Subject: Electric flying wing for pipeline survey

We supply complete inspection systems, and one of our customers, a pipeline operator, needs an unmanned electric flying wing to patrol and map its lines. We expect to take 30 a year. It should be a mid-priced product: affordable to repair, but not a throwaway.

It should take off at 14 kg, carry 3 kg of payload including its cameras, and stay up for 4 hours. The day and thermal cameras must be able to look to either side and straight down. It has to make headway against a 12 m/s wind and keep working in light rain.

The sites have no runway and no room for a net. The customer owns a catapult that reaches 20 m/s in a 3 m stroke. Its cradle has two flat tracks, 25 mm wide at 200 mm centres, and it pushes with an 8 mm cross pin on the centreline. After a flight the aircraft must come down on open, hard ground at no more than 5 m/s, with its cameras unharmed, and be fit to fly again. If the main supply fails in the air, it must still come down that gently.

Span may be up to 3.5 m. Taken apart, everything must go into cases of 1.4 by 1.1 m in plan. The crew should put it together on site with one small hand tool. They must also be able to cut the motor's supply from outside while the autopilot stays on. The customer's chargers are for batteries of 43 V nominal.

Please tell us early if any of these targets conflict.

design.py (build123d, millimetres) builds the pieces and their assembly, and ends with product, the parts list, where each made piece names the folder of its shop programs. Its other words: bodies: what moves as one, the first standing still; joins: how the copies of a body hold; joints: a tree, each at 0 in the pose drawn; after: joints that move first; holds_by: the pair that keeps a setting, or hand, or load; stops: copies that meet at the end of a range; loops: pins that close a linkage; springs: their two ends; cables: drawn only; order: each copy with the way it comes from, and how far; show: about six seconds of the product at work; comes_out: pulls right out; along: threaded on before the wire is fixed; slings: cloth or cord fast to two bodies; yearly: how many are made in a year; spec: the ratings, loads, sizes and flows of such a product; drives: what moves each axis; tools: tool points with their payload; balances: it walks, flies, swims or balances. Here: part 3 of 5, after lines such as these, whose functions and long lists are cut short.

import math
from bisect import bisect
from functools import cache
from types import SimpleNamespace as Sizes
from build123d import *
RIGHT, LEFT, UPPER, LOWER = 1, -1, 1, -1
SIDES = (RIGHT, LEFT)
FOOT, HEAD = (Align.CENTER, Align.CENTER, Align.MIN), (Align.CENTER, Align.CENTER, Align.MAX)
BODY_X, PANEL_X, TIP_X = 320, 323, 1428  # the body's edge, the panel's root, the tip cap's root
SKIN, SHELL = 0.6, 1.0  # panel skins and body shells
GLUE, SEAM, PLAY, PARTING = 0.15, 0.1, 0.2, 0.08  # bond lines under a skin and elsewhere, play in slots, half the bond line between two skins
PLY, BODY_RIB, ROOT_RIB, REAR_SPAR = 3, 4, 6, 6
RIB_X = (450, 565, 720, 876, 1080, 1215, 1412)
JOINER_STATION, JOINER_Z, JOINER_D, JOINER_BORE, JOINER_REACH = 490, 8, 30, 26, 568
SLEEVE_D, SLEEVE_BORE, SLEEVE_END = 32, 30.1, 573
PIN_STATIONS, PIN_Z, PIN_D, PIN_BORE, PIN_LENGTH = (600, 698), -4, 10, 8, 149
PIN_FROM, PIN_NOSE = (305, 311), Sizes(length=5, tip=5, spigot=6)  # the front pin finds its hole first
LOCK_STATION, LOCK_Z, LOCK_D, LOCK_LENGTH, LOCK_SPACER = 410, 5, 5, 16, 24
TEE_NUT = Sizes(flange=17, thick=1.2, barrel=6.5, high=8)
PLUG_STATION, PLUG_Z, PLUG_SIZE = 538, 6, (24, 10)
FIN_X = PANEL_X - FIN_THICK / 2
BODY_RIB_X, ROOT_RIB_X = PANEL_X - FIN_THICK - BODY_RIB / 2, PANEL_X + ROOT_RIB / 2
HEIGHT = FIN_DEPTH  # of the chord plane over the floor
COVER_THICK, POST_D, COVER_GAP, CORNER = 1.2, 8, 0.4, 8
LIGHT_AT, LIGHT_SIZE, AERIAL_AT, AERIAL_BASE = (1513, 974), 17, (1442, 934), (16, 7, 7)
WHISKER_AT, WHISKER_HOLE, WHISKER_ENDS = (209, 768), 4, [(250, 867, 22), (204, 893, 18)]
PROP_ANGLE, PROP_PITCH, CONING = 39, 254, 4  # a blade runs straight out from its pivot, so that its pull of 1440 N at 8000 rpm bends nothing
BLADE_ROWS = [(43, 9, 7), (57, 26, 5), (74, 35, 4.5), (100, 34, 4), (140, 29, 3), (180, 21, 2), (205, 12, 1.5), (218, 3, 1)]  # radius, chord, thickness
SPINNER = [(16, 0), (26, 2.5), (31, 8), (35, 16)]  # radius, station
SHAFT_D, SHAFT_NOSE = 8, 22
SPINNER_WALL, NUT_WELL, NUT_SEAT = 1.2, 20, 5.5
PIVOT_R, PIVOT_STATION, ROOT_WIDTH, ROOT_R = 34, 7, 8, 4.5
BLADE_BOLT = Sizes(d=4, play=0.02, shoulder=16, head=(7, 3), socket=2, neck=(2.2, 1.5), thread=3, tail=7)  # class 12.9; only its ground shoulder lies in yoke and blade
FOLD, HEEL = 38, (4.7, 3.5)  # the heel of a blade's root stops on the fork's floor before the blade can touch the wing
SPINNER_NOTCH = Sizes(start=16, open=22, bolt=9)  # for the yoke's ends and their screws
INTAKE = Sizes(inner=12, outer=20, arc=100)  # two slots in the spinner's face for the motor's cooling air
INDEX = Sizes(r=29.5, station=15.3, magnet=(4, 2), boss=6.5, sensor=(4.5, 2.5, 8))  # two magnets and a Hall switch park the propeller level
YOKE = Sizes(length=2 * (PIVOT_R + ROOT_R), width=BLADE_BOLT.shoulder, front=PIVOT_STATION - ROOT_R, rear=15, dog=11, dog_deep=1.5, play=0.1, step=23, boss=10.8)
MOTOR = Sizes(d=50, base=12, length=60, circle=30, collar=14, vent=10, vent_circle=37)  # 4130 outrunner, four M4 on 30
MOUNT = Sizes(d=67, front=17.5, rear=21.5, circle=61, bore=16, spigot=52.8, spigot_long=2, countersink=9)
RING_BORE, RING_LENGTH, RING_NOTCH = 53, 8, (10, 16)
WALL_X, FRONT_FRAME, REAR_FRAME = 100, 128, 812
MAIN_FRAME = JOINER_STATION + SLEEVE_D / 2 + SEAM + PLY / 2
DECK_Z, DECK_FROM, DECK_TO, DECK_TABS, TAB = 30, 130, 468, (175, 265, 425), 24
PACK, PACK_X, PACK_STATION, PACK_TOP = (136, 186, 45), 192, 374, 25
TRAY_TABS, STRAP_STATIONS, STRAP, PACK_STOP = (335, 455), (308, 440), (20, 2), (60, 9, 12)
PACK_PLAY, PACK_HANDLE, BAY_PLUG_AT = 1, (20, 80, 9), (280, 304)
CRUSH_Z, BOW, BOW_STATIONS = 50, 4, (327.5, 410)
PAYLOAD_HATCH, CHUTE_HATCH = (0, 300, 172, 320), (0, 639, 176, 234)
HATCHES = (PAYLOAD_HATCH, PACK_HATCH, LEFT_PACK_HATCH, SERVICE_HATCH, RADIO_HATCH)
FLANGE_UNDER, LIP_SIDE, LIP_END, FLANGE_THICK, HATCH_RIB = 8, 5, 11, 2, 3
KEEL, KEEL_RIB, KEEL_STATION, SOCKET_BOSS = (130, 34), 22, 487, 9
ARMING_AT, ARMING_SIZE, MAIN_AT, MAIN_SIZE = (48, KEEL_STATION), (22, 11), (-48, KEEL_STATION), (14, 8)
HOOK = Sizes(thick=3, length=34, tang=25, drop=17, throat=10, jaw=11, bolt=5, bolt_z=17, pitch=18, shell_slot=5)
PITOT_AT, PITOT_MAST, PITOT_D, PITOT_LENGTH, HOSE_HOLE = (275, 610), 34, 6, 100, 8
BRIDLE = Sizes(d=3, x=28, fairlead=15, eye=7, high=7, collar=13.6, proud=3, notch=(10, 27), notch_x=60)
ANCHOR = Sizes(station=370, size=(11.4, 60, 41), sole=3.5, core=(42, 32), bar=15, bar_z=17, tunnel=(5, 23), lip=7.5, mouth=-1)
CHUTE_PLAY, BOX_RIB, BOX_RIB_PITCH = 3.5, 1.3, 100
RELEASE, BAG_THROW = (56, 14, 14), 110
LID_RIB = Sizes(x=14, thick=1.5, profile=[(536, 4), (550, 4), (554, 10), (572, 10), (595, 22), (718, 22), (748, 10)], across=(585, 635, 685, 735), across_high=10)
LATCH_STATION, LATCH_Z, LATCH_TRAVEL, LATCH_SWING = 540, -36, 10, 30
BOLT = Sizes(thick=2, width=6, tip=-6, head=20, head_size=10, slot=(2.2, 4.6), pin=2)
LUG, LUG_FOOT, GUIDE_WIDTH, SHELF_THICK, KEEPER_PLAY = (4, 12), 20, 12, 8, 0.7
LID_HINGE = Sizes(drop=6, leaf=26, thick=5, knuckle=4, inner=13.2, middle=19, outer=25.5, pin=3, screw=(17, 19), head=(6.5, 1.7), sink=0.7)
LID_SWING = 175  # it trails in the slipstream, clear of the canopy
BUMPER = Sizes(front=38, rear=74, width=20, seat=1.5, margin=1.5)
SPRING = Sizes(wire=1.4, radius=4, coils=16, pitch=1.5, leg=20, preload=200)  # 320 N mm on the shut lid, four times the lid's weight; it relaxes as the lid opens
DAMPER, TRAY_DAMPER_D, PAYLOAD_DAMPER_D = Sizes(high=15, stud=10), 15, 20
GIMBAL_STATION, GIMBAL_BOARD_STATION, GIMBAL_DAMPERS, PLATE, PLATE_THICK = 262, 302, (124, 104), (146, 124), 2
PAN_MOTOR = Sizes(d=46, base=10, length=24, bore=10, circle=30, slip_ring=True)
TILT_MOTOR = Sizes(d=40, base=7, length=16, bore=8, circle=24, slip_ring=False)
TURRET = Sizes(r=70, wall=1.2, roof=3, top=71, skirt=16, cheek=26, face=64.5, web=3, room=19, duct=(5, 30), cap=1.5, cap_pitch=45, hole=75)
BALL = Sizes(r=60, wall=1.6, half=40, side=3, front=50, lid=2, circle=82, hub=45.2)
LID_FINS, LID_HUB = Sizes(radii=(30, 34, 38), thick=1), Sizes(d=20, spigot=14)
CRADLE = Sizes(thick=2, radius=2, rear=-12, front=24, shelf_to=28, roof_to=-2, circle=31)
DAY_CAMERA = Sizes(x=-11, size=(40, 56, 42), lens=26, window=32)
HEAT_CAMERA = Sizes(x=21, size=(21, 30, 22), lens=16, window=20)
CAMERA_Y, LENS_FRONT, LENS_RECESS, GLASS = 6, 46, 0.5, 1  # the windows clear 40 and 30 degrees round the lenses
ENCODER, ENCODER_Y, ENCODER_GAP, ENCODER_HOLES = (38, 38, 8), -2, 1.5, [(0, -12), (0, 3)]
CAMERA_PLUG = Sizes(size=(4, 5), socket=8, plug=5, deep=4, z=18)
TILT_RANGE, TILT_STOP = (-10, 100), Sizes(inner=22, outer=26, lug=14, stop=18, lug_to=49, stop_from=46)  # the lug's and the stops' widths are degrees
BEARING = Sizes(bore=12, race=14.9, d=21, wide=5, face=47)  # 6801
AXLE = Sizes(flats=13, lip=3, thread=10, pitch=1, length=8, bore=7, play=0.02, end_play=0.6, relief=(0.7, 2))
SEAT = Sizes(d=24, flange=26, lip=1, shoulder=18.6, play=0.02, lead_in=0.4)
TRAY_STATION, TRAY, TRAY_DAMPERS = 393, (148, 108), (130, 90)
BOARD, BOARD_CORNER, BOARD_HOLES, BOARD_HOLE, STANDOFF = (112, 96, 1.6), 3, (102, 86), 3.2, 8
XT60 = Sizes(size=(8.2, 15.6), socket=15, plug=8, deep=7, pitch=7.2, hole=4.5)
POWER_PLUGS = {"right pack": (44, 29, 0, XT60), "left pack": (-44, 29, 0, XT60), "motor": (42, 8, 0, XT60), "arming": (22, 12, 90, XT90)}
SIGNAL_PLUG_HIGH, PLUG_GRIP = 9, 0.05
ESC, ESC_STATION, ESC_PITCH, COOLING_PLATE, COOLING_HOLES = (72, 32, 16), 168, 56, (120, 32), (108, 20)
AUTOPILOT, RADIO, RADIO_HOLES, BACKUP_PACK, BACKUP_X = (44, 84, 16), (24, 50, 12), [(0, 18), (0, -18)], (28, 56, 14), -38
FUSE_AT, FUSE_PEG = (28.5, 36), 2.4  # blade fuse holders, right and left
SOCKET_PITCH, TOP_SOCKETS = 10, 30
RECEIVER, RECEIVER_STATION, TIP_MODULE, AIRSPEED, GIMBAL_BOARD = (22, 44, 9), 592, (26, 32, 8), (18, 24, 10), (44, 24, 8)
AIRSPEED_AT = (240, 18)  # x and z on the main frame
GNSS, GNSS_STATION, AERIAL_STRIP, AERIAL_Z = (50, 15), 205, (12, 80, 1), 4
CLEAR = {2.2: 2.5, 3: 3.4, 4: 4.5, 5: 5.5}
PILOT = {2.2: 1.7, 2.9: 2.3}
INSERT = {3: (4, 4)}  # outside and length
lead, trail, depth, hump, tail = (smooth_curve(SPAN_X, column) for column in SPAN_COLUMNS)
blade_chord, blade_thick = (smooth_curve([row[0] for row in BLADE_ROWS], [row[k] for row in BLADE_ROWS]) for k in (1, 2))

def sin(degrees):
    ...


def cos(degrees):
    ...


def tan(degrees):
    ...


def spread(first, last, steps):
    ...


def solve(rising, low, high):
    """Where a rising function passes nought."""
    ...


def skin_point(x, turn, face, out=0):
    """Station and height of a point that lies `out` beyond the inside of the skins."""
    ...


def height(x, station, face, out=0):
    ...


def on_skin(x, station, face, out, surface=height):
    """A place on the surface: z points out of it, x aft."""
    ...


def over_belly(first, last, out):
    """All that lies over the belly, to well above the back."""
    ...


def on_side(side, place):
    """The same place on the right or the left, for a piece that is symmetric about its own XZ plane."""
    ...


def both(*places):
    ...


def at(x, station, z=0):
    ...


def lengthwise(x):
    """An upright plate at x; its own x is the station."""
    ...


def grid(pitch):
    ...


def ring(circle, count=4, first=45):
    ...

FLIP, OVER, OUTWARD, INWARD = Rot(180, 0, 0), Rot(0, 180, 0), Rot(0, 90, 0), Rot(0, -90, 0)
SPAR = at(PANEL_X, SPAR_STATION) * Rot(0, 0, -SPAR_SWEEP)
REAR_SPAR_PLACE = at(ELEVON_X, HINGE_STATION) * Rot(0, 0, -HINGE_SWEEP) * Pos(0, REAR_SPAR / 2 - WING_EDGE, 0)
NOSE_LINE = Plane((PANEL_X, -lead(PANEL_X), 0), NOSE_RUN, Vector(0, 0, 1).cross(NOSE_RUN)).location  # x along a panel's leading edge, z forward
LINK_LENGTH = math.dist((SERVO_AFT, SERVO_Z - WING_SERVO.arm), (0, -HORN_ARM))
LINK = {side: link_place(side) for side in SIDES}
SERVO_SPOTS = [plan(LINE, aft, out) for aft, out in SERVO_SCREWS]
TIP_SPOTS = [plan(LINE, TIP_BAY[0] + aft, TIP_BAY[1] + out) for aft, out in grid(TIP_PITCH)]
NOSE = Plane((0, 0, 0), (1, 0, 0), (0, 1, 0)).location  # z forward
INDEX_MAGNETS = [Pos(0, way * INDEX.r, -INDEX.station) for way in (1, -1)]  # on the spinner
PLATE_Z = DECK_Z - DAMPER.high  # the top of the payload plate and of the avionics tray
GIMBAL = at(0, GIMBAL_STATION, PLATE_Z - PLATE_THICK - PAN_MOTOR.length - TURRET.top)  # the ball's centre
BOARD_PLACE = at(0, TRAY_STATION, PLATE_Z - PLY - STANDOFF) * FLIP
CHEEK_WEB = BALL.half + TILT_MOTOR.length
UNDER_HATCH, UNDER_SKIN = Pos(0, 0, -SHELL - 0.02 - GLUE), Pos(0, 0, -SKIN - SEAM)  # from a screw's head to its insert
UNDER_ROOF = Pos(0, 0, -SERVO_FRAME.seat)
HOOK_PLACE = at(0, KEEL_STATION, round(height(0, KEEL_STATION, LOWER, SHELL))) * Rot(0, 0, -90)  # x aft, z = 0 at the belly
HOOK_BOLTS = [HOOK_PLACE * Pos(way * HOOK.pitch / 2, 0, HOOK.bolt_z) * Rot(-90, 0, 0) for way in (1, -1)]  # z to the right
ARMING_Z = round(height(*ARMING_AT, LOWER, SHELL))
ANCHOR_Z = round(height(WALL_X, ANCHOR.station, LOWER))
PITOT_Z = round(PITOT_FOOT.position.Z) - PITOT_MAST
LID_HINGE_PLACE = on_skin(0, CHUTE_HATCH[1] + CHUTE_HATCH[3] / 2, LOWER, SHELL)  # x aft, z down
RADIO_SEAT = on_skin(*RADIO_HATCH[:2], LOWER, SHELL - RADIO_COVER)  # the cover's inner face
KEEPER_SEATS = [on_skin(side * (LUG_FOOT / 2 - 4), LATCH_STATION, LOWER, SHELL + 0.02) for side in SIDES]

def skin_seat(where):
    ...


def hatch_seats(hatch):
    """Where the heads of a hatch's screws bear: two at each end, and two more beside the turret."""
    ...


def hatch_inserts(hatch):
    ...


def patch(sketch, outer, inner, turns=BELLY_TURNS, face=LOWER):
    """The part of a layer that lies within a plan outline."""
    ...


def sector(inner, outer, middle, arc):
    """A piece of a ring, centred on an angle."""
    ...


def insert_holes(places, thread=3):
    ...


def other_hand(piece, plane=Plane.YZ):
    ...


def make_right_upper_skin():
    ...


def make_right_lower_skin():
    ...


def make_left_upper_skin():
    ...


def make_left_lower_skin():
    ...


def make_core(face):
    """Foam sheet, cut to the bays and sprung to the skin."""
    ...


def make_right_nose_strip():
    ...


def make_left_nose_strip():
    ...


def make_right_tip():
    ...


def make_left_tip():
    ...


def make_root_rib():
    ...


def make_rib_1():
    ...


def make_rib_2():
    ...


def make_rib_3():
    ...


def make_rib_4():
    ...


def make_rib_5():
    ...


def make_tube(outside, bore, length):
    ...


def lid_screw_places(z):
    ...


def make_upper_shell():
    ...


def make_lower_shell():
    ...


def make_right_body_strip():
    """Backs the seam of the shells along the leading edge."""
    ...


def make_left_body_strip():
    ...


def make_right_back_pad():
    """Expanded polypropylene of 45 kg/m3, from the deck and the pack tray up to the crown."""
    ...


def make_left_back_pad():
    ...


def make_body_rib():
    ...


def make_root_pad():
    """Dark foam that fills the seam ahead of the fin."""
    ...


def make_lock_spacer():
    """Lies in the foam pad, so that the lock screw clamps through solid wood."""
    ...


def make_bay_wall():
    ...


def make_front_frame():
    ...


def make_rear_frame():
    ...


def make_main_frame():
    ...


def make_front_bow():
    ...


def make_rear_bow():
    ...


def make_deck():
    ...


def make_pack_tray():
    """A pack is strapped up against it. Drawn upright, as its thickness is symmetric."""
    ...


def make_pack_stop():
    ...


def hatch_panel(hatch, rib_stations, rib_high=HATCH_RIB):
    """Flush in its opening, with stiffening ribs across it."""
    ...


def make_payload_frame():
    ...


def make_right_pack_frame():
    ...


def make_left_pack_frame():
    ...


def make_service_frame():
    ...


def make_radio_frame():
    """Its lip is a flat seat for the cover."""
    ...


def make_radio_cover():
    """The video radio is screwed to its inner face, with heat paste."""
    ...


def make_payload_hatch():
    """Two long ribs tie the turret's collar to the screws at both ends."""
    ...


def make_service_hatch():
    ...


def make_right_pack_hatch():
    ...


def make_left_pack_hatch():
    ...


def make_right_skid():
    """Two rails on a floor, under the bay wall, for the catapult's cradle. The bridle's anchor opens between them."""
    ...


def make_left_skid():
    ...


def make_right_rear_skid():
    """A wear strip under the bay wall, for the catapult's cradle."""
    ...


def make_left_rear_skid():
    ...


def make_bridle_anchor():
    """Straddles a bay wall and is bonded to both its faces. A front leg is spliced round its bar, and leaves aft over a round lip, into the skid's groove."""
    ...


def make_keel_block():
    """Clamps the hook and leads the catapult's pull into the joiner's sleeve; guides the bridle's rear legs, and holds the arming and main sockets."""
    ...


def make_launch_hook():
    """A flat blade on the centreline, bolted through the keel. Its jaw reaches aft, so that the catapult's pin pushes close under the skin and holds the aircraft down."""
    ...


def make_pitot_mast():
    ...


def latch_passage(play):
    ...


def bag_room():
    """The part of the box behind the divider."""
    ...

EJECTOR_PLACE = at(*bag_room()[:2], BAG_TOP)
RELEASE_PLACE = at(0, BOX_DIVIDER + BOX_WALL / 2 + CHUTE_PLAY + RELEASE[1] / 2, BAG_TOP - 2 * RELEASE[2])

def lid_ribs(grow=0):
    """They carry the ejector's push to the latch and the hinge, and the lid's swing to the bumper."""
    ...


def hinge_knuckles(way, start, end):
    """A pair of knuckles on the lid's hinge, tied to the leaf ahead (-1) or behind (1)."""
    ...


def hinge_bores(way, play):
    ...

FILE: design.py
def make_chute_lid():
    with BuildSketch() as striker:  # thicker where it meets the bumper
        with Locations((0, LID_HINGE_PLACE.position.Y + (BUMPER.front + BUMPER.rear) / 2)):
            Rectangle(2 * LID_RIB.x, BUMPER.rear - BUMPER.front)
    with BuildPart() as lid:
        with Locations(LID_HINGE_PLACE * Pos(-(LID_HINGE.leaf + LID_HINGE.thick) / 2, 0, LID_HINGE.thick)):
            Box(LID_HINGE.leaf - LID_HINGE.thick, 2 * LID_HINGE.middle, 10, align=HEAD)
        add(over_belly(-WALL_X, WALL_X, SHELL / 2), mode=Mode.SUBTRACT)
        add(hatch_panel(CHUTE_HATCH, LID_RIB.across, LID_RIB.across_high))
        add(lid_ribs())
        add(patch(striker.sketch, SHELL / 3, -HATCH_RIB))
        hinge_knuckles(-1, LID_HINGE.inner, LID_HINGE.middle)
        with BuildSketch():
            with Locations([(side * BRIDLE.notch_x, CHUTE_HATCH[3] / 2 - CHUTE_HATCH[1]) for side in SIDES]):
                SlotOverall(2 * BRIDLE.notch[1], BRIDLE.notch[0], rotation=90)
        extrude(amount=-depth(0), mode=Mode.SUBTRACT)
        hinge_bores(-1, 2 * GLUE)
        with Locations(KEEPER_SEATS):
            Cylinder(CLEAR[2.2] / 2, 6, mode=Mode.SUBTRACT)
    return lid.part


def make_latch_keeper():
    """The lid's eye for the bolt. Its two screws open the lid when there is no power."""
    with BuildPart() as keeper:
        with Locations(at(0, LATCH_STATION, LATCH_Z + BOLT.thick + 3)):
            Box(*LUG, 20, align=HEAD)
        with Locations(at(0, LATCH_STATION, LATCH_Z - 4)):
            Box(LUG_FOOT, LUG[1], 10, align=HEAD)
        add(over_belly(-WALL_X, WALL_X, -GLUE), mode=Mode.INTERSECT)
        latch_passage(KEEPER_PLAY)
        with Locations(KEEPER_SEATS):
            Hole(PILOT[2.2] / 2, 10)
    return keeper.part


def make_lid_bracket():
    with BuildPart() as bracket:
        with BuildSketch(Plane(LID_HINGE_PLACE).offset(LID_HINGE.thick)) as outline:
            with Locations(((LID_HINGE.leaf + LID_HINGE.thick) / 2, 0)):
                Rectangle(LID_HINGE.leaf - LID_HINGE.thick, 2 * LID_HINGE.outer)
            fillet(outline.vertices().group_by(Axis.X)[-1], 5)
        extrude(amount=-10)
        with BuildSketch(Plane(LID_HINGE_PLACE).offset(BUMPER.seat)):  # the tail that carries the bumper
            with Locations(((LID_HINGE.screw[0] + BUMPER.rear + BUMPER.margin) / 2, 0)):
                RectangleRounded(BUMPER.rear + BUMPER.margin - LID_HINGE.screw[0], BUMPER.width + 2 * BUMPER.margin, BUMPER.margin)
        extrude(amount=-10)
        add(over_belly(-WALL_X, WALL_X, SHELL + 0.01), mode=Mode.SUBTRACT)
        hinge_knuckles(1, LID_HINGE.middle + 0.3, LID_HINGE.outer)
        hinge_bores(1, PLAY)
        with Locations(lid_screw_places(LID_HINGE.thick)):
            CounterBoreHole(CLEAR[3] / 2, LID_HINGE.head[0] / 2, LID_HINGE.head[1], 10)
    return bracket.part


def make_lid_bumper():
    """Polypropylene foam. Its face is that of the open lid."""
    swung = Pos(0, 0, LID_HINGE.drop) * Rot(0, LID_SWING, 0) * Pos(0, 0, -LID_HINGE.drop) * LID_HINGE_PLACE.inverse()
    face = [(swung * on_skin(0, -LID_HINGE_PLACE.position.Y - ahead, LOWER, SHELL + 0.02)).position for ahead in spread(BUMPER.rear, BUMPER.front, 2)]
    with BuildPart() as bumper:
        with BuildSketch(Plane.XZ):
            Polygon((BUMPER.front, BUMPER.seat), (BUMPER.rear, BUMPER.seat), *[(point.X, point.Z) for point in face], align=None)
        extrude(amount=BUMPER.width / 2, both=True)
    return bumper.part


def make_lid_spring():
    """Torsion spring about y; its legs lie along x."""
    length = SPRING.coils * SPRING.pitch
    with BuildPart() as spring:
        Cylinder(SPRING.radius + SPRING.wire / 2, length + SPRING.wire, rotation=(90, 0, 0))
        Cylinder(SPRING.radius - SPRING.wire / 2, 2 * length, rotation=(90, 0, 0), mode=Mode.SUBTRACT)
        with Locations([Pos(way * SPRING.leg / 2, way * length / 2, -SPRING.radius) * OUTWARD for way in (1, -1)]):
            Cylinder(SPRING.wire / 2 - 0.01, SPRING.leg)
    return spring.part


def make_latch_bolt():
    with BuildPart() as bolt:
        with BuildSketch() as outline:
            with Locations((BOLT.tip, 0)):
                Rectangle(BOLT.head - BOLT.tip + 1, BOLT.width, align=(Align.MIN, Align.CENTER))
            chamfer(outline.vertices().group_by(Axis.X)[0], 1)
            with Locations((BOLT.head + BOLT.head_size / 2, 0)):
                RectangleRounded(BOLT.head_size, BOLT.head_size, 1)
                SlotOverall(BOLT.slot[1], BOLT.slot[0], rotation=90, mode=Mode.SUBTRACT)
        extrude(amount=BOLT.thick)
    return bolt.part


# ================================================================ Nose and propeller

def nose_section(station):
    """The inside of the shells across the nose."""
    half = solve(lambda x: skin_point(x, 0, UPPER, -GLUE)[0] - station, 0, WALL_X)
    points = [(half * cos(turn), -station, height(half * cos(turn), station, UPPER if turn < 180 else LOWER, -GLUE) if turn % 180 else 0) for turn in range(0, 360, 15)]
    return Wire([Edge.make_spline([Vector(point) for point in points], periodic=True)])


def make_nose_ring():
    with BuildPart() as firewall:
        add(Solid.make_loft([nose_section(station) for station in spread(MOUNT.rear, MOUNT.rear + RING_LENGTH, 2)]))
        with Locations(NOSE * Pos(0, 0, -MOUNT.rear)):
            Hole(RING_BORE / 2)
            with Locations((RING_BORE / 2, 0, 0)):  # the motor's leads come out with it
                Box(*RING_NOTCH, 3 * RING_LENGTH, mode=Mode.SUBTRACT)
            with Locations((0, -INDEX.r, 0)):
                Box(INDEX.sensor[0] + PLAY, INDEX.sensor[1] + PLAY, 3 * RING_LENGTH, mode=Mode.SUBTRACT)
        insert_holes([NOSE * Pos(*where, -MOUNT.rear) for where in ring(MOUNT.circle)])
    return firewall.part


def make_motor_mount():
    """z = 0 is the face that bears on the nose ring and the motor."""
    thick = MOUNT.rear - MOUNT.front
    with BuildPart() as mount:
        with BuildSketch(Plane.XZ):
            Polygon((MOUNT.bore / 2, 0), (MOTOR.d / 2 + PLAY, 0), (MOTOR.d / 2 + PLAY, -MOUNT.spigot_long), (MOUNT.spigot / 2 - 0.5, -MOUNT.spigot_long), (MOUNT.spigot / 2, 0.5 - MOUNT.spigot_long),
                    (MOUNT.spigot / 2, 0), (MOUNT.d / 2, 0), (MOUNT.d / 2, thick - 0.3), (MOUNT.d / 2 - 0.3, thick), (MOUNT.bore / 2, thick), align=None)
        revolve(axis=Axis.Z)
        with Locations([(*where, thick) for where in ring(MOTOR.circle)]):
            CounterSinkHole(CLEAR[4] / 2, MOUNT.countersink / 2, counter_sink_angle=90)
        with Locations(ring(MOUNT.circle)):
            Hole(CLEAR[3] / 2)
        with Locations(ring(MOTOR.vent_circle, first=0)):  # cooling air
            Hole(MOTOR.vent / 2)
    return mount.part


def make_motor_stator():
    """z = 0 is its mounting face; the wound stack lies inside the bell."""
    with BuildPart() as stator:
        Cylinder(MOTOR.d / 2, MOTOR.base, align=HEAD)
        chamfer(stator.edges().group_by(Axis.Z)[-1], 0.5)
        with BuildSketch(Plane.XY.offset(-MOTOR.base)):
            Circle(10)
            with PolarLocations(14.5, 12):
                Rectangle(11, 4)
        extrude(amount=MOTOR.base + 8 - MOTOR.length)
        Hole(SHAFT_D / 2 + 0.02)
        with Locations(ring(MOTOR.circle)):
            Hole(2, 8)
        with Locations(ring(MOTOR.vent_circle, first=0)):
            Hole(MOTOR.vent / 2, MOTOR.base)
    return stator.part


def make_motor_rotor():
    """Bell, shaft and the driving collar with two flats."""
    shoulder = MOUNT.rear - YOKE.rear + YOKE.dog_deep
    with BuildPart() as rotor:
        with Locations((0, 0, -MOTOR.length)):
            Cylinder(MOTOR.d / 2, MOTOR.length - MOTOR.base - 0.5, align=FOOT)
        chamfer(rotor.edges().group_by(Axis.Z)[0], 3)
        with Locations((0, 0, 5 - MOTOR.length)):
            Cylinder(MOTOR.d / 2 - 4, MOTOR.length, align=FOOT, mode=Mode.SUBTRACT)
        with Locations(ring(MOTOR.circle, 6)):
            Hole(4)
        with Locations((0, 0, -MOTOR.length)):
            Cylinder(SHAFT_D / 2, MOTOR.length + MOUNT.rear + SHAFT_NOSE, align=FOOT)
        fillet(rotor.edges().group_by(Axis.Z)[-1], 2.5)
        with BuildSketch(Plane.XY.offset(SEAM)):
            Circle(MOTOR.collar / 2)
            Rectangle(YOKE.dog - SEAM, MOTOR.collar, mode=Mode.INTERSECT)
        extrude(amount=shoulder - SEAM)
    return rotor.part


FORK_FLOOR = PIVOT_R - HEEL[0]  # the blades stop on it


def yoke_outline():
    with BuildSketch() as sketch:
        Rectangle(YOKE.length, YOKE.width)
        chamfer(sketch.vertices(), 1)
    return sketch.sketch

def make_yoke():
    with BuildPart() as yoke:
        extrude(Plane.XY.offset(-YOKE.rear) * yoke_outline(), amount=YOKE.rear - YOKE.front)
        with Locations([(way * (FORK_FLOOR + ROOT_WIDTH), 0, 0) for way in (1, -1)]):
            Box(2 * ROOT_WIDTH, ROOT_WIDTH + YOKE.play, 4 * YOKE.rear, mode=Mode.SUBTRACT)
        with Locations((0, 0, -YOKE.rear)):
            Box(YOKE.dog, 2 * YOKE.width, 2 * YOKE.dog_deep, mode=Mode.SUBTRACT)
        with Locations((0, 0, -NUT_SEAT - SPINNER_WALL)):  # the nut clamps on the boss, and traps the spinner round it
            Box(YOKE.step, 2 * YOKE.width, NUT_SEAT, align=FOOT, mode=Mode.SUBTRACT)
            Cylinder(YOKE.boss / 2, SPINNER_WALL, align=FOOT)
        Hole((SHAFT_D + YOKE.play) / 2, 2 * YOKE.rear)
        with Locations([(way * PIVOT_R, 0, -PIVOT_STATION) for way in (1, -1)]):
            Cylinder(BLADE_BOLT.d / 2, 2 * YOKE.width, rotation=(90, 0, 0), mode=Mode.SUBTRACT)
    return yoke.part


def make_blade():
    """About its pivot: x outward, y the way it turns, z forward. One corner of its heel stops on the fork's floor when it is open, and the other when it is folded."""
    neck, (floor, corner) = BLADE_ROWS[0][0] - PIVOT_R, HEEL
    with BuildPart() as blade:
        for radius in spread(BLADE_ROWS[0][0], BLADE_ROWS[-1][0], 16):
            chord, thick = blade_chord(radius), blade_thick(radius)
            along, twist = radius - PIVOT_R, math.degrees(math.atan(PROP_PITCH / (2 * math.pi * math.hypot(radius, 30))))
            with BuildSketch(Plane.YZ.offset(along)):
                with Locations((0, along * tan(CONING))):
                    Ellipse(chord / 2, thick / 2, rotation=twist)
        loft()
        with BuildSketch(Plane.XZ):
            Circle(ROOT_R)
            Polygon((0, -ROOT_R), *[(neck + 1, (neck + 1) * tan(CONING) + way * (ROOT_R - 1)) for way in (-1, 1)], (0, ROOT_R), align=None)
            for turn, way in ((0, 1), (FOLD, -1)):
                with Locations(Rot(0, 0, turn)):
                    Polygon(*[(0, 0), (0, way * ROOT_R), (-floor, way * corner), (PLAY - ROOT_R, 0)][::way], align=None)
            Circle((BLADE_BOLT.d + BLADE_BOLT.play) / 2, mode=Mode.SUBTRACT)
        extrude(amount=ROOT_WIDTH / 2, both=True)
    return blade.part


def make_blade_bolt():
    """The head bears on z = 0; the nut draws its washer against the shoulder's end."""
    bolt, (head, high), (neck, neck_long) = BLADE_BOLT, BLADE_BOLT.head, BLADE_BOLT.neck
    with BuildPart() as screw:
        with Locations((0, 0, -bolt.shoulder - neck_long)):
            Cylinder(bolt.thread / 2, bolt.tail - neck_long, align=HEAD)
            Cylinder(neck / 2, neck_long, align=FOOT)
        Cylinder((bolt.d - bolt.play) / 2, bolt.shoulder, align=HEAD)
        Cylinder(head / 2, high, align=FOOT)
        chamfer(screw.edges().group_by(Axis.Z)[0] + screw.edges().group_by(Axis.Z)[-1], 0.3)
        with BuildSketch(Plane.XY.offset(high)):
            RegularPolygon(bolt.socket / 2, 6, major_radius=False)
        extrude(amount=-high / 2, mode=Mode.SUBTRACT)
    return screw.part


def make_spinner():
    outer, bore, floor = [(radius, -station) for radius, station in SPINNER], YOKE.boss / 2 + PLAY, -NUT_SEAT - SPINNER_WALL
    inner = [(NUT_WELL / 2 + SPINNER_WALL, -SPINNER_WALL), *[(radius - 0.6 * SPINNER_WALL * (k > 0) - 0.3 * k, z - SPINNER_WALL * (1 - k / 3)) for k, (radius, z) in enumerate(outer)]]
    with BuildPart() as spinner:
        with BuildSketch(Plane.XZ):
            with BuildLine():
                Polyline(inner[1], inner[0], (inner[0][0], floor), (bore, floor), (bore, -NUT_SEAT), (NUT_WELL / 2, -NUT_SEAT), (NUT_WELL / 2, 0), outer[0])
                Spline(outer, tangents=((1, 0), (0.45, -1)))
                Line(outer[-1], inner[-1])
                Spline(inner[1:], tangents=((1, 0), (0.45, -1)))
            make_face()
        revolve(axis=Axis.Z)
        for start, front in ((SPINNER_NOTCH.start, PLAY - YOKE.front), (SPINNER_NOTCH.open, 0)):
            with Locations([(way * (start + PIVOT_R / 2), 0, front) for way in (1, -1)]):
                Box(PIVOT_R, YOKE.width + 2 * PLAY, 2 * YOKE.rear, align=HEAD, mode=Mode.SUBTRACT)
        with Locations([(way * PIVOT_R, 0, -PIVOT_STATION) for way in (1, -1)]):
            Cylinder(SPINNER_NOTCH.bolt / 2, 2 * PIVOT_R, rotation=(90, 0, 0), mode=Mode.SUBTRACT)
        for way in (1, -1):
            extrude(sector(INTAKE.inner, INTAKE.outer, way * 90, INTAKE.arc), amount=-YOKE.front, mode=Mode.SUBTRACT)
        with BuildSketch(Plane.YZ):  # bosses for the index magnets
            Polygon((26, -INDEX.station), (34, -INDEX.station), (31.5, -10), (27, -4.5), (26, -4.5), align=None)
            mirror(about=Plane.YZ)
        extrude(amount=INDEX.boss / 2, both=True)
        with Locations(INDEX_MAGNETS):
            Cylinder(INDEX.magnet[0] / 2 + SEAM, INDEX.magnet[1] + SEAM, align=FOOT, mode=Mode.SUBTRACT)
    return spinner.part


# ================================================================ Camera turret, about the ball's centre

def make_gimbal_stator(motor):
    """z = 0 is its mounting face. It holds the bearings, the encoder and, on the pan axis, the slip ring."""
    with BuildPart() as stator:
        Cylinder(motor.d / 2, motor.base, align=HEAD)
        chamfer(stator.edges().group_by(Axis.Z)[-1], 0.5)
        Cylinder(motor.circle / 2 - 3, motor.length - 1, align=HEAD)
        Hole(motor.bore / 2, 1 if motor.slip_ring else None)
        with Locations(ring(motor.circle)):
            Hole(1.5, motor.base - 1)
    return stator.part


def make_gimbal_rotor(motor):
    with BuildPart() as rotor:
        with Locations((0, 0, -motor.length)):
            Cylinder(motor.d / 2, motor.length - motor.base - SEAM, align=FOOT)
            chamfer(rotor.edges().group_by(Axis.Z)[0], 0.5)
            Cylinder(motor.bore / 2, 0.3 if motor.slip_ring else motor.length, align=FOOT, mode=Mode.SUBTRACT)
            with Locations(ring(motor.circle)):
                Cylinder(1.5, 6, align=FOOT, mode=Mode.SUBTRACT)
        Cylinder(motor.circle / 2 - 2.95, motor.length - 0.95, align=HEAD, mode=Mode.SUBTRACT)
    return rotor.part


def make_payload_plate():
    with BuildPart() as plate:
        with BuildSketch():
            RectangleRounded(*PLATE, CORNER)
            Circle(PAN_MOTOR.bore / 2 + 2, mode=Mode.SUBTRACT)
            with Locations(grid(GIMBAL_DAMPERS)):
                Circle(CLEAR[4] / 2, mode=Mode.SUBTRACT)
            with Locations(ring(PAN_MOTOR.circle)):
                Circle(CLEAR[3] / 2, mode=Mode.SUBTRACT)
            with Locations([(side * 46, 0) for side in SIDES]):
                RectangleRounded(32, 76, CORNER, mode=Mode.SUBTRACT)
        extrude(amount=PLATE_THICK)
    return plate.part


def cheek(side, reach):
    """A place on the tilt axis; z points outward."""
    return Pos(side * reach, 0, 0) * (OUTWARD if side == RIGHT else INWARD)


CAP_SCREWS = [(0, way * TURRET.cap_pitch / 2) for way in (1, -1)]
TILT_LUG = 180 - sum(TILT_RANGE) / 2  # from straight up, toward the front


def make_turret():
    """The pan yoke: a cup with two cheeks, each with a cable duct."""
    under_roof = TURRET.top - TURRET.roof
    with BuildPart() as turret:
        with Locations((0, 0, TURRET.skirt)):
            Cylinder(TURRET.r, TURRET.top - TURRET.skirt, align=FOOT)
            Cylinder(TURRET.r - TURRET.wall, TURRET.top - TURRET.wall - TURRET.skirt, align=FOOT, mode=Mode.SUBTRACT)
        with Locations((0, 0, TURRET.top)):
            Box(2 * TURRET.face, 2 * TURRET.room + 4, TURRET.roof, align=HEAD)
        for side in SIDES:
            with BuildSketch(Plane(cheek(side, CHEEK_WEB))):
                Circle(TURRET.cheek)
                Rectangle(TURRET.top, 2 * TURRET.cheek, align=(Align.MAX if side == RIGHT else Align.MIN, Align.CENTER))
            extrude(amount=TURRET.face - CHEEK_WEB)
        with Locations(cheek(LEFT, BEARING.face - 1)):
            Cylinder(TILT_MOTOR.d / 2 + 1, CHEEK_WEB - BEARING.face + 2, align=FOOT)
        for end, way in zip(TILT_RANGE, (-1, 1)):  # the ball's stops
            stop = sector(TILT_STOP.inner, TILT_STOP.outer - 0.5, TILT_LUG + end + way * (TILT_STOP.lug + TILT_STOP.stop) / 2, TILT_STOP.stop)
            extrude(cheek(LEFT, TILT_STOP.stop_from) * stop, amount=CHEEK_WEB + 1 - TILT_STOP.stop_from)
        Box(2 * TURRET.face, 3 * TURRET.r, 3 * TURRET.top, mode=Mode.INTERSECT)
        for side, floor in ((RIGHT, CHEEK_WEB + TURRET.web), (LEFT, BEARING.face + BEARING.wide)):
            with Locations(cheek(side, floor)):
                Cylinder(TURRET.room, TURRET.r, align=FOOT, mode=Mode.SUBTRACT)
            with Locations((side * (TURRET.face - TURRET.wall - TURRET.duct[0] / 2), 0, under_roof)):
                Box(TURRET.duct[0], 2 * TURRET.room + 6, under_roof - TURRET.room + 6, align=HEAD, mode=Mode.SUBTRACT)
            with Locations((side * CHEEK_WEB, 0, under_roof)):
                Box(6, TURRET.duct[1], 16, align=HEAD, mode=Mode.SUBTRACT)
            with Locations([cheek(side, TURRET.face) * Pos(*where) for where in CAP_SCREWS]):
                Hole(PILOT[2.2] / 2, 6.5)
        with Locations(cheek(LEFT, BEARING.face)):
            Cylinder(SEAT.d / 2 + GLUE, 4 * BEARING.wide, mode=Mode.SUBTRACT)
        for place, motor in ((cheek(RIGHT, CHEEK_WEB + TURRET.web), TILT_MOTOR), (Pos(0, 0, TURRET.top), PAN_MOTOR)):
            with Locations(place):
                Hole(motor.bore / 2 + 1, TURRET.web + 1)
                with Locations(ring(motor.circle)):
                    Hole(CLEAR[3] / 2, TURRET.web + 1)
    return turret.part


def make_cheek_cap():
    with BuildPart() as cap:
        Cylinder(TURRET.cheek, TURRET.cap, align=FOOT)
        chamfer(cap.edges().group_by(Axis.Z)[-1], 0.6)
        with Locations(CAP_SCREWS):
            Hole(CLEAR[2.2] / 2)
    return cap.part


LID_SPOTS = [(BALL.circle / 2 * cos(angle), BALL.circle / 2 * sin(angle)) for angle in (0, 145, 215)]  # on the left cheek's plane, whose x is up


def make_camera_ball():
    inner = BALL.r - BALL.wall
    with BuildPart() as room:
        Sphere(inner, rotation=(0, 90, 0))
        split(bisect_by=Plane.YZ.offset(BALL.half - BALL.side), keep=Keep.BOTTOM)
        split(bisect_by=Plane.XZ.offset(2 + GLASS - BALL.front))
        for where in LID_SPOTS:
            with Locations(cheek(LEFT, BALL.half + 1) * Pos(*where) * Rot(0, 0, math.degrees(math.atan2(where[1], where[0]))) * Pos(8, 0, 0)):
                Box(22, 6, 11, align=HEAD, mode=Mode.SUBTRACT)
    with BuildPart() as ball:
        Sphere(BALL.r, rotation=(0, 90, 0))
        with Locations((0, BALL.front - BALL.r, 0)):
            Box(2 * BALL.half, 2 * BALL.r, 3 * BALL.r, mode=Mode.INTERSECT)
        add(room.part, mode=Mode.SUBTRACT)
        for camera in (DAY_CAMERA, HEAT_CAMERA):
            with Locations(Pos(camera.x, BALL.front, 0) * NOSE):
                CounterBoreHole(camera.window / 2 - 2, camera.window / 2 + SEAM, GLASS, 5)
        with Locations([cheek(LEFT, BALL.half) * Pos(*where) for where in LID_SPOTS]):
            Hole(PILOT[2.2] / 2, 8)
        with Locations([cheek(RIGHT, BALL.half) * Pos(*where) for where in ring(TILT_MOTOR.circle)]):
            Hole(CLEAR[3] / 2, BALL.side + 1)
    return ball.part


SHELF_TOP, ROOF_UNDER = -DAY_CAMERA.size[2] / 2, DAY_CAMERA.size[2] / 2 + ENCODER_GAP + ENCODER[2]  # the cradle's inner faces
CRADLE_SPOTS = ring(CRADLE.circle, 3, 90)
ENCODER_SEAT = Pos(DAY_CAMERA.x, ENCODER_Y, ROOF_UNDER - ENCODER[2]) * Rot(0, 0, -90)  # y to the right
ENCODER_SCREWS = [ENCODER_SEAT * Pos(*where, ENCODER[2] + CRADLE.thick) for where in ENCODER_HOLES]
CAMERA_SCREWS = [(camera.x, CAMERA_Y + way * 10) for camera in (DAY_CAMERA, HEAT_CAMERA) for way in (1, -1)]


def lid_lug():
    """Runs between the stops on the left cheek."""
    return sector(TILT_STOP.inner, TILT_STOP.outer, TILT_LUG, TILT_STOP.lug)


BALL_LID_R, SPIGOT_HIGH = math.sqrt(BALL.r ** 2 - BALL.half ** 2), BALL.half + AXLE.length - BALL.hub


def make_ball_lid():
    """Shuts the ball's left side, and is its heat sink. z = 0 is the face on which the cradle lies; the hub is tapped for the axle."""
    with BuildPart() as lid:
        Cylinder(BALL_LID_R, BALL.lid, align=FOOT)
        with BuildSketch():
            for radius in LID_FINS.radii[::-1]:
                Circle(radius + LID_FINS.thick / 2)
                Circle(radius - LID_FINS.thick / 2, mode=Mode.SUBTRACT)
            Circle(LID_HUB.d / 2)
        extrude(amount=BALL.hub - BALL.half)
        extrude(lid_lug(), amount=TILT_STOP.lug_to - BALL.half)
        Cylinder(LID_HUB.spigot / 2, SPIGOT_HIGH, align=HEAD)
        Hole(AXLE.thread / 2)
        for spots, thread_d in ((LID_SPOTS, 2.2), (CRADLE_SPOTS, 3)):
            with Locations(spots):
                Hole(CLEAR[thread_d] / 2)
    return lid.part


def make_camera_cradle():
    """Bent sheet: the cameras stand on its shelf, the encoder hangs under its roof, and its web lies on the ball's lid."""
    thick, web_x = CRADLE.thick, -BALL.half
    with BuildPart() as cradle:
        with BuildSketch(Plane.XZ.offset(-CRADLE.front)) as profile:
            Polygon((CRADLE.shelf_to, SHELF_TOP - thick), (CRADLE.shelf_to, SHELF_TOP), (web_x + thick, SHELF_TOP), (web_x + thick, ROOF_UNDER), (CRADLE.roof_to, ROOF_UNDER),
                    (CRADLE.roof_to, ROOF_UNDER + thick), (web_x, ROOF_UNDER + thick), (web_x, SHELF_TOP - thick), align=None)
            fillet(profile.vertices().group_by(Axis.X)[1], CRADLE.radius)
            fillet(profile.vertices().group_by(Axis.X)[0], CRADLE.radius + thick)
        extrude(amount=CRADLE.front - CRADLE.rear)
        with Locations(cheek(LEFT, BALL.half)):
            Hole((LID_HUB.spigot + PLAY) / 2, thick)
            with Locations(CRADLE_SPOTS):
                Hole(CLEAR[3] / 2, thick)
        with Locations([Pos(*where, SHELF_TOP) for where in CAMERA_SCREWS] + ENCODER_SCREWS):
            Hole(CLEAR[3] / 2, thick)
    return cradle.part


AXLE_SEAT = BEARING.face + BEARING.wide - BALL.hub + AXLE.end_play  # the bearing floats on it; the motor locates the ball


def make_tilt_axle():
    """Hollow, M10 x 1, set to 2 N m by its hexagon head with the cameras' cable already through it. z = 0 is the shoulder."""
    deep, wide = AXLE.relief
    seat, neck = (BEARING.bore - AXLE.play) / 2, AXLE.thread / 2 - deep
    with BuildPart() as axle:
        with BuildSketch(Plane.XZ):
            Polygon((0, -AXLE.length), (neck, -AXLE.length), (AXLE.thread / 2, deep - AXLE.length), (AXLE.thread / 2, -wide), (neck, -wide), (neck, 0), (seat - 0.3, 0), (seat, 0.3),
                    (seat, AXLE_SEAT), (0, AXLE_SEAT), align=None)
        revolve(axis=Axis.Z)
        with BuildSketch(Plane.XY.offset(AXLE_SEAT)):
            RegularPolygon(AXLE.flats / 2, 6, major_radius=False)
        extrude(amount=AXLE.lip)
        Hole(AXLE.bore / 2)
    return axle.part


def make_bearing_seat():
    """Bonded into the left cheek; z = 0 is the shoulder for the bearing's outer ring."""
    bore, top = (BEARING.d + SEAT.play) / 2, BEARING.wide + SEAT.lip
    with BuildPart() as seat:
        with BuildSketch(Plane.XZ):
            Polygon((SEAT.shoulder / 2, -SEAT.lip), (SEAT.d / 2, -SEAT.lip), (SEAT.d / 2, BEARING.wide), (SEAT.flange / 2, BEARING.wide), (SEAT.flange / 2, top),
                    (bore + SEAT.lead_in, top), (bore, top - SEAT.lead_in), (bore, 0), (SEAT.shoulder / 2, 0), align=None)
        revolve(axis=Axis.Z)
    return seat.part


def make_axle_bush():
    """Keeps the cameras' cable off the axle's edges. Its slit, by which it goes round the cable, is drawn shut"""
    with BuildPart() as bush:
        Cylinder(AXLE.bore / 2 + 1.5, 0.8, align=FOOT)
        Cylinder(AXLE.bore / 2 + 0.3, AXLE.length + AXLE_SEAT + AXLE.lip, align=HEAD)
        Hole(AXLE.bore / 2 - 1)
    return bush.part


def make_bearing_ring(inner):
    return make_tube(BEARING.race, BEARING.bore, BEARING.wide) if inner else make_tube(BEARING.d, BEARING.race + 0.5, BEARING.wide)


def make_camera(camera):
    width, length, high = camera.size
    with BuildPart() as block:
        Box(width, length, high)
        chamfer(block.edges().filter_by(Axis.Y), 2)
        with Locations(NOSE):
            Cylinder(camera.lens / 2, LENS_FRONT - CAMERA_Y, align=FOOT)
            with Locations((0, 0, LENS_FRONT - CAMERA_Y)):
                Hole(camera.lens / 2 - 2, LENS_RECESS)
        with Locations([Pos(0, y - CAMERA_Y, -high / 2) * FLIP for _, y in CAMERA_SCREWS[:2]]):
            Hole(1.5, 6)
    return block.part


def make_disc(d, thick, edge=0.2):
    with BuildPart() as disc:
        Cylinder(d / 2, thick, align=FOOT)
        fillet(disc.edges().group_by(Axis.Z)[-1], edge)
    return disc.part


# ================================================================ Supply and avionics

def make_avionics_tray():
    with BuildPart() as tray:
        with BuildSketch():
            RectangleRounded(*TRAY, CORNER)
            with Locations(grid(TRAY_DAMPERS)):
                Circle(CLEAR[4] / 2, mode=Mode.SUBTRACT)
            with Locations(grid(BOARD_HOLES)):
                Circle(CLEAR[3] / 2, mode=Mode.SUBTRACT)
            with Locations([(side * TRAY_DAMPERS[0] / 2, 0) for side in SIDES]):
                SlotOverall(56, 8, rotation=90, mode=Mode.SUBTRACT)
        extrude(amount=-PLY)
    return tray.part


def make_cooling_plate():
    with BuildPart() as plate:
        with BuildSketch():
            RectangleRounded(*COOLING_PLATE, 4)
            with Locations(grid(COOLING_HOLES) + [(side * ESC_PITCH / 2, 0) for side in SIDES]):
                Circle(CLEAR[3] / 2, mode=Mode.SUBTRACT)
        extrude(amount=PLATE_THICK)
    return plate.part


def make_power_board():
    """Fuse, shunt and arming loop of the motor's supply, and the converters for 5, 7 and 12 V."""
    with BuildPart() as board:
        with BuildSketch():
            RectangleRounded(*BOARD[:2], BOARD_CORNER)
            with Locations(grid(BOARD_HOLES)):
                Circle(BOARD_HOLE / 2, mode=Mode.SUBTRACT)
            for x, aft, turn, kind in POWER_PLUGS.values():
                with Locations([Pos(x, aft) * Rot(0, 0, turn) * Pos(0, pole * kind.pitch / 2) for pole in (1, -1)]):
                    Circle(kind.hole / 2, mode=Mode.SUBTRACT)
            with Locations([(side * FUSE_AT[0], FUSE_AT[1]) for side in SIDES]):
                Circle(FUSE_PEG / 2, mode=Mode.SUBTRACT)
        extrude(amount=BOARD[2])
    return board.part


def make_motor_controller():
    with BuildPart() as controller:
        Box(*ESC, align=FOOT)
        fillet(controller.edges().filter_by(Axis.Z), 3)
        with Locations((0, 0, ESC[2])):
            with GridLocations(6, 0, 11, 1):
                Box(3.5, 2 * ESC[1], 4, align=HEAD, mode=Mode.SUBTRACT)
        with Locations([Pos(side * ESC_PITCH / 2, 0, 0) * FLIP for side in SIDES]):
            Hole(1.5, 6)
    return controller.part


def make_module(size, sockets=1):
    """A cased electronic unit, with keyed sockets in both ends."""
    with BuildPart() as module:
        Box(*size, align=FOOT)
        fillet(module.edges().filter_by(Axis.Z), 2)
        chamfer(module.edges().group_by(Axis.Z)[-1], 0.8)
        with Locations((0, 0, size[2] / 2)):
            with GridLocations(SOCKET_PITCH, size[1], sockets, 2):
                Box(7, 2, 3.5, mode=Mode.SUBTRACT)
    return module.part


def make_video_radio():
    with BuildPart() as radio:
        add(make_module(RADIO, 2))
        with Locations([Pos(*where) * FLIP for where in RADIO_HOLES]):
            Hole(1.5, 6)
    return radio.part


def make_video_encoder():
    with BuildPart() as encoder:
        add(make_module(ENCODER, 2))
        with Locations([(*where, ENCODER[2]) for where in ENCODER_HOLES]):
            Hole(1.5, 6)
    return encoder.part


def make_autopilot():
    with BuildPart() as autopilot:
        add(make_module(AUTOPILOT, 4))
        with Locations((0, -TOP_SOCKETS, AUTOPILOT[2])):
            with GridLocations(SOCKET_PITCH, 0, 3, 1):
                Box(7, 3.5, 2, mode=Mode.SUBTRACT)
    return autopilot.part


def make_block(size, corner):
    with BuildPart() as block:
        Box(*size, align=FOOT)
        fillet(block.edges().filter_by(Axis.Z), corner)
    return block.part


def make_pack():
    """Two stacks of six pouch cells in shrink sleeve, with a webbing handle underneath."""
    width, length, high = PACK_HANDLE
    with BuildPart() as pack:
        Box(*PACK, align=HEAD)
        fillet(pack.edges().filter_by(Axis.X), 3)
        with BuildSketch(Plane.YZ):
            with Locations((0, -PACK[2])):
                Ellipse(length / 2, high)
                Ellipse(length / 2 - 4, high - 1, mode=Mode.SUBTRACT)
        extrude(amount=width / 2, both=True)
    return pack.part


def make_strap():
    width, thick = STRAP
    with BuildPart() as strap:
        with BuildSketch(Plane.XZ):
            with Locations((0, (PLY - PACK[2]) / 2)):
                RectangleRounded(PACK[0] + 2 * thick, PACK[2] + PLY + 2 * thick, thick)
                Rectangle(PACK[0], PACK[2] + PLY, mode=Mode.SUBTRACT)
        extrude(amount=width / 2, both=True)
    return strap.part


def make_chute_pack():
    """The bag lies between the ejector and the lid, and fills the room between the lid's ribs. The canopy release lies in a pocket at its front."""
    _, _, width, length = bag_room()
    with BuildSketch() as creases:
        with Locations([(0, -station) for station in LID_RIB.across]):
            Rectangle(width, LID_RIB.thick + 2 * CHUTE_PLAY)
    with BuildPart() as pack:
        with Locations(EJECTOR_PLACE):
            Box(width - 2 * CHUTE_PLAY, length - 2 * CHUTE_PLAY, depth(0), align=HEAD)
        fillet(pack.edges(), CORNER + 2)
        add(over_belly(-WALL_X, WALL_X, -HATCH_RIB - SEAM / 2), mode=Mode.INTERSECT)
        add([lid_ribs(1), patch(creases.sketch, SHELL, -LID_RIB.across_high - SEAM / 2)], mode=Mode.SUBTRACT)
        with Locations(RELEASE_PLACE):
            Box(*RELEASE, align=FOOT, mode=Mode.SUBTRACT)
    return pack.part


def make_canopy_release():
    """Links the bridle to the riser. The opening shock arms it, and it lets the canopy go when the load falls off on the ground."""
    with BuildPart() as link:
        Box(*RELEASE, align=FOOT)
        fillet(link.edges().filter_by(Axis.Y), 5)
        with Locations([Pos(side * (RELEASE[0] - RELEASE[2]) / 2, 0, RELEASE[2] / 2) * Rot(90, 0, 0) for side in SIDES]):
            Hole(BRIDLE.eye / 2)
    return link.part


def keyed_outline(width, length):
    """Two corners are cut, so that it mates one way only."""
    with BuildSketch() as sketch:
        Rectangle(width, length)
        chamfer(sketch.vertices().group_by(Axis.Y)[-1], width / 4)
    return sketch.sketch


def make_socket(size, length, deep):
    with BuildPart() as socket:
        extrude(keyed_outline(*size), amount=length)
        extrude(Pos(0, 0, length) * keyed_outline(size[0] - 2, size[1] - 2), amount=-deep, mode=Mode.SUBTRACT)
    return socket.part


def make_plug(size, length, deep, grip=PLUG_GRIP, loop=False):
    """z = 0 is the face that meets the socket. The arming and main plugs have a wire loop to pull them by."""
    with BuildPart() as plug:
        extrude(keyed_outline(*size), amount=length)
        extrude(keyed_outline(size[0] - 2 + grip, size[1] - 2 + grip), amount=0.3 - deep)
        chamfer(plug.edges().group_by(Axis.Z)[0], 0.5)
        if loop:
            with Locations((0, 0, length - 1)):
                Torus(size[1] / 4, size[0] / 5.5, rotation=(0, 90, 0))
    return plug.part


def make_pitot():
    with BuildPart() as pitot:
        Cylinder(PITOT_D / 2, 30, align=FOOT)
        Cylinder(PITOT_D / 2 - 1, PITOT_LENGTH, align=FOOT)
        fillet(pitot.edges().group_by(Axis.Z)[-1], 1.2)
        Hole(0.6)
    return pitot.part


def make_aerial_base():
    with BuildPart() as base:
        Box(*AERIAL_BASE, align=FOOT)
        fillet(base.edges().filter_by_position(Axis.Z, 1, AERIAL_BASE[2]), 2.5)
        Hole(1.5, AERIAL_BASE[2])
    return base.part


def make_grommet():
    with BuildPart() as grommet:
        Cone(WHISKER_HOLE / 2 + 1, WHISKER_HOLE / 2, 1.5, align=FOOT)
        Cylinder(WHISKER_HOLE / 2 + 0.1, 2.5, align=HEAD)
        Hole(1.2)
    return grommet.part


# ================================================================ Fasteners

@cache
def make_screw(standard, d, length):
    """To its standard's sizes; the head bears on z = 0."""
    head_d, high = {"ISO4762": (1.5 * d + 1, d), "ISO7380": (1.9 * d, 0.55 * d), "ISO10642": (2.24 * d, 0), "TAPPING": (1.9 * d, 0.83 * d)}[standard]
    tip = (0.2 * d, 0.8 * d) if standard == "TAPPING" else (0.76 * d, 0.12 * d)
    with BuildPart() as screw:
        with BuildSketch(Plane.XZ):
            head = {"ISO4762": [(d / 2, 0), (head_d / 2, 0), (head_d / 2, 0.9 * high), (0.45 * head_d, high)], "ISO10642": [(d / 2, (d - head_d) / 2), (head_d / 2, 0)]}
            dome = [(d / 2, 0), (head_d / 2, 0), (head_d / 2, 0.2 * high), (0.4 * head_d, 0.7 * high), (0.26 * head_d, high)]
            Polygon((0, -length), (tip[0] / 2, -length), (d / 2, tip[1] - length), *head.get(standard, dome), (0, high), align=None)
        revolve(axis=Axis.Z)
        with BuildSketch(Plane.XY.offset(high)):
            if standard == "TAPPING":
                for turn in (0, 90):
                    Rectangle(0.9 * d, 0.22 * d, rotation=turn)
            else:
                RegularPolygon(0.33 * d, 6, major_radius=False)
        extrude(amount=-0.35 * d, mode=Mode.SUBTRACT)
    return screw.part


@cache
def make_nut(d, flats, high, collar=0):
    with BuildPart() as nut:
        with BuildSketch():
            RegularPolygon(flats / 2, 6, major_radius=False)
        extrude(amount=high)
        if collar:
            Cylinder(0.46 * flats, high + collar, align=FOOT)
        Hole(d / 2)
    return nut.part


def make_standoff():
    flats = 5.5
    with BuildPart() as standoff:
        Cylinder(0.59 * flats, STANDOFF, align=FOOT)
        chamfer(standoff.edges().filter_by(GeomType.CIRCLE), 0.08 * flats)
        with BuildSketch():
            RegularPolygon(flats / 2, 6, major_radius=False, rotation=30)
        extrude(amount=STANDOFF, mode=Mode.INTERSECT)
        Hole(1.5)
    return standoff.part


def make_rod(d, length):
    with BuildPart() as rod:
        Cylinder(d / 2, length, align=FOOT)
        chamfer(rod.edges().filter_by(GeomType.CIRCLE), 0.12 * d)
    return rod.part


def make_insert(thread):
    outside, length = INSERT[thread]
    with BuildPart() as insert:
        Cylinder(outside / 2, length, align=HEAD)
        Hole(thread / 2)
    return insert.part


def make_tee_nut():
    with BuildPart() as nut:
        Cylinder(TEE_NUT.flange / 2, TEE_NUT.thick, align=FOOT)
        Cylinder(TEE_NUT.barrel / 2, TEE_NUT.high - TEE_NUT.thick, align=HEAD)
        Hole(LOCK_D / 2)
    return nut.part


def make_lock_screw():
    """DIN 464 knurled thumb screw."""
    with BuildPart() as screw:
        with Locations((0, 0, 7.5)):
            Cylinder(10, 4, align=FOOT)
            with PolarLocations(10, 20):
                Cylinder(0.6, 4, align=FOOT, mode=Mode.SUBTRACT)
        Cylinder(5, 8, align=FOOT)
        Cylinder(LOCK_D / 2, LOCK_LENGTH, align=HEAD)
    return screw.part


def make_damper(d):
    """An M4 stud above and a tapped hole below, which interlock inside the rubber."""
    with BuildPart() as damper:
        Cylinder(d / 2, DAMPER.high, align=HEAD)
        Cylinder(2, DAMPER.stud, align=FOOT)
        with Locations(Pos(0, 0, -DAMPER.high) * FLIP):
            Hole(2, 7)
    return damper.part


# ================================================================ Where the copies stand

DATUM = Pos(0, 0, HEIGHT)
SPAR_PLACES, REAR_SPAR_PLACES = both(SPAR), both(REAR_SPAR_PLACE)
SKIN_SCREW_SEATS = both(*[skin_seat(where) for where in SERVO_SPOTS + TIP_SPOTS])
BAY_INSERTS = both(*[skin_seat(where) * under for spots, under in ((SERVO_SPOTS, UNDER_ROOF), (TIP_SPOTS, UNDER_SKIN)) for where in spots])
ROOT_PINS = [at(x, station, PIN_Z) for x, station in zip(PIN_FROM, PIN_STATIONS)]
HATCH_SEATS, HATCH_INSERTS = ([place for hatch in HATCHES for place in places(hatch)] for places in (hatch_seats, hatch_inserts))
ROD_ENDS = [on_side(side, LINK[side] * end) for side in SIDES for end in (Rot(0, 180, 0), Pos(0, 0, LINK_LENGTH))]
ALONG_HINGE = Rot(-90, 0, 0)
STANDOFF_SPOTS = [at(x, ESC_STATION + aft, DECK_Z - STANDOFF) for x, aft in grid(COOLING_HOLES)] + [at(x, TRAY_STATION + aft, PLATE_Z - PLY - STANDOFF) for x, aft in grid(BOARD_HOLES)]
POWER_SOCKETS = {name: BOARD_PLACE * Pos(x, aft, BOARD[2]) * Rot(0, 0, turn) for name, (x, aft, turn, _) in POWER_PLUGS.items()}
PACK_SOCKETS = [POWER_SOCKETS["right pack"], POWER_SOCKETS["left pack"]]
ROOT_SOCKET = at(BODY_RIB_X - 10, PLUG_STATION, PLUG_Z) * OUTWARD
ARMING_PLACE, MAIN_PLACE = (at(*where, ARMING_Z + 17) * FLIP * Rot(0, 0, 90) for where in (ARMING_AT, MAIN_AT))
BAY_SOCKET = at(*BAY_PLUG_AT, PACK_TOP - XT60.size[0] / 2) * Plane((0, 0, 0), (0, 0, 1), (0, -1, 0)).location
ANCHORS = [at(side * WALL_X, ANCHOR.station, ANCHOR_Z) for side in SIDES]
MOTOR_PLACE = NOSE * Pos(0, 0, -MOUNT.rear)
PAN_PLACE, TILT_PLACE = GIMBAL * Pos(0, 0, TURRET.top + PAN_MOTOR.length), GIMBAL * cheek(RIGHT, CHEEK_WEB)
ENCODER_PLACE, BALL_LID_PLACE = GIMBAL * ENCODER_SEAT, GIMBAL * cheek(LEFT, BALL.half)
CAMERA_SOCKET = GIMBAL * Pos(TURRET.wall + TURRET.duct[0] - TURRET.face - CAMERA_PLUG.size[0] / 2, 0, CAMERA_PLUG.z + CAMERA_PLUG.socket) * FLIP
SPRING_PLACE = LID_HINGE_PLACE * Pos(0, 0, LID_HINGE.drop - 0.15)
PACK_PLACES = [at(side * PACK_X, PACK_STATION, PACK_TOP) for side in SIDES]
AIRSPEED_PLACE = at(AIRSPEED_AT[0], MAIN_FRAME + PLY / 2, AIRSPEED_AT[1]) * Plane((0, 0, 0), (0, 0, -1), (0, -1, 0)).location  # y outboard
RECEIVER_PLACE = at(WALL_X + PLY / 2, RECEIVER_STATION, 4) * OUTWARD
RADIO_PLACE = RADIO_SEAT * FLIP * Rot(0, 0, 90)  # y forward
VIDEO_AERIAL_PLACE = at(-WALL_X - PLY / 2, RECEIVER_STATION, AERIAL_Z) * INWARD * Rot(0, 0, 90)  # upright
GROMMET_PLACE = on_skin(*WHISKER_AT, UPPER, SHELL)


def fitted(piece, places):
    return [DATUM * place * piece for place in places]


if __name__ == "__main__":
    assembly = Compound(children=[
        DATUM * make_upper_shell(),  # Upper shell-1
        DATUM * make_lower_shell(),  # Lower shell-1
        DATUM * make_right_body_strip(),  # Right body strip-1
        DATUM * make_left_body_strip(),  # Left body strip-1
        DATUM * make_right_back_pad(),  # Right back pad-1
        DATUM * make_left_back_pad(),  # Left back pad-1
        *fitted(make_bay_wall(), both(lengthwise(WALL_X))),  # Bay wall
        *fitted(make_body_rib(), both(lengthwise(BODY_RIB_X))),  # Body rib
        *fitted(make_root_pad(), both(lengthwise(FIN_X))),  # Root pad

        *fitted(make_lock_spacer(), both(at(FIN_X, LOCK_STATION, LOCK_Z) * OUTWARD)),  # Lock spacer
        DATUM * at(0, FRONT_FRAME) * make_front_frame(),  # Front frame-1
        DATUM * at(0, MAIN_FRAME) * make_main_frame(),  # Main frame-1
        DATUM * at(0, REAR_FRAME) * make_rear_frame(),  # Rear frame-1
        DATUM * Pos(0, 0, DECK_Z) * make_deck(),  # Deck-1
        DATUM * at(0, BOW_STATIONS[0]) * make_front_bow(),  # Front bow-1
        DATUM * at(0, BOW_STATIONS[1]) * make_rear_bow(),  # Rear bow-1
        *fitted(make_pack_tray(), both(Pos(0, 0, PACK_TOP + PLY / 2) * Rot(90, 0, 0))),  # Pack tray
        *fitted(make_pack_stop(), [pack * Rot(0, 0, turn) * Pos(PACK[1] / 2 + PACK_PLAY, 0, 0) for pack in PACK_PLACES for turn in (90, -90)]),  # Pack stop
        DATUM * at(-PANEL_X, JOINER_STATION, JOINER_Z) * OUTWARD * make_tube(SLEEVE_D, SLEEVE_BORE, 2 * PANEL_X),  # Body sleeve-1
        DATUM * at(-JOINER_REACH, JOINER_STATION, JOINER_Z) * OUTWARD * make_tube(JOINER_D, JOINER_BORE, 2 * JOINER_REACH),  # Joiner-1
        DATUM * make_payload_frame(),  # Payload frame-1
        DATUM * make_right_pack_frame(),  # Right pack frame-1
        DATUM * make_left_pack_frame(),  # Left pack frame-1
        DATUM * make_service_frame(),  # Service frame-1
        DATUM * make_radio_frame(),  # Radio frame-1
        DATUM * make_payload_hatch(),  # Payload hatch-1
        DATUM * make_right_pack_hatch(),  # Right pack hatch-1
        DATUM * make_left_pack_hatch(),  # Left pack hatch-1
        DATUM * make_service_hatch(),  # Service hatch-1
        DATUM * RADIO_SEAT * make_radio_cover(),  # Radio cover-1
        *fitted(make_insert(3), HATCH_INSERTS),  # Hatch insert
        *fitted(make_screw("ISO7380", 3, 6), HATCH_SEATS),  # Hatch screw
        DATUM * make_right_skid(),  # Right skid-1
        DATUM * make_left_skid(),  # Left skid-1
        DATUM * make_right_rear_skid(),  # Right rear skid-1
        DATUM * make_left_rear_skid(),  # Left rear skid-1
        DATUM * make_keel_block(),  # Keel block-1
        *fitted(make_bridle_anchor(), ANCHORS),  # Bridle anchor
        DATUM * HOOK_PLACE * make_launch_hook(),  # Launch hook-1
        *fitted(make_screw("ISO4762", HOOK.bolt, 30), [bolt * Pos(0, 0, KEEL_RIB / 2) for bolt in HOOK_BOLTS]),  # Hook screw
        *fitted(make_nut(HOOK.bolt, 8, 4.7, 1.5), [bolt * Pos(0, 0, -KEEL_RIB / 2) * FLIP for bolt in HOOK_BOLTS]),  # Hook nut
        DATUM * make_pitot_mast(),  # Pitot mast-1
        DATUM * at(PITOT_AT[0], PITOT_AT[1] - 10, PITOT_Z) * NOSE * make_pitot(),  # Pitot tube-1

        DATUM * make_right_upper_skin(),  # Right upper skin-1
        DATUM * make_right_lower_skin(),  # Right lower skin-1
        DATUM * make_left_upper_skin(),  # Left upper skin-1
        DATUM * make_left_lower_skin(),  # Left lower skin-1
        DATUM * make_core(UPPER),  # Right upper core-1
        DATUM * make_core(LOWER),  # Right lower core-1
        DATUM * other_hand(make_core(UPPER)),  # Left upper core-1
        DATUM * other_hand(make_core(LOWER)),  # Left lower core-1
        DATUM * NOSE_LINE * make_right_nose_strip(),  # Right nose strip-1
        DATUM * on_side(LEFT, NOSE_LINE) * make_left_nose_strip(),  # Left nose strip-1
        DATUM * make_right_tip(),  # Right tip-1
        DATUM * make_left_tip(),  # Left tip-1
        *fitted(make_root_rib(), both(lengthwise(ROOT_RIB_X))),  # Root rib
        *fitted(make_rib_1(), both(lengthwise(RIB_X[0]))),  # Rib 1
        *fitted(make_rib_2(), both(lengthwise(RIB_X[1]))),  # Rib 2
        *fitted(make_rib_3(), both(lengthwise(RIB_X[2]))),  # Rib 3
        *fitted(make_rib_4(), both(lengthwise(RIB_X[3]))),  # Rib 4
        *fitted(make_rib_5(), both(lengthwise(RIB_X[4]))),  # Rib 5
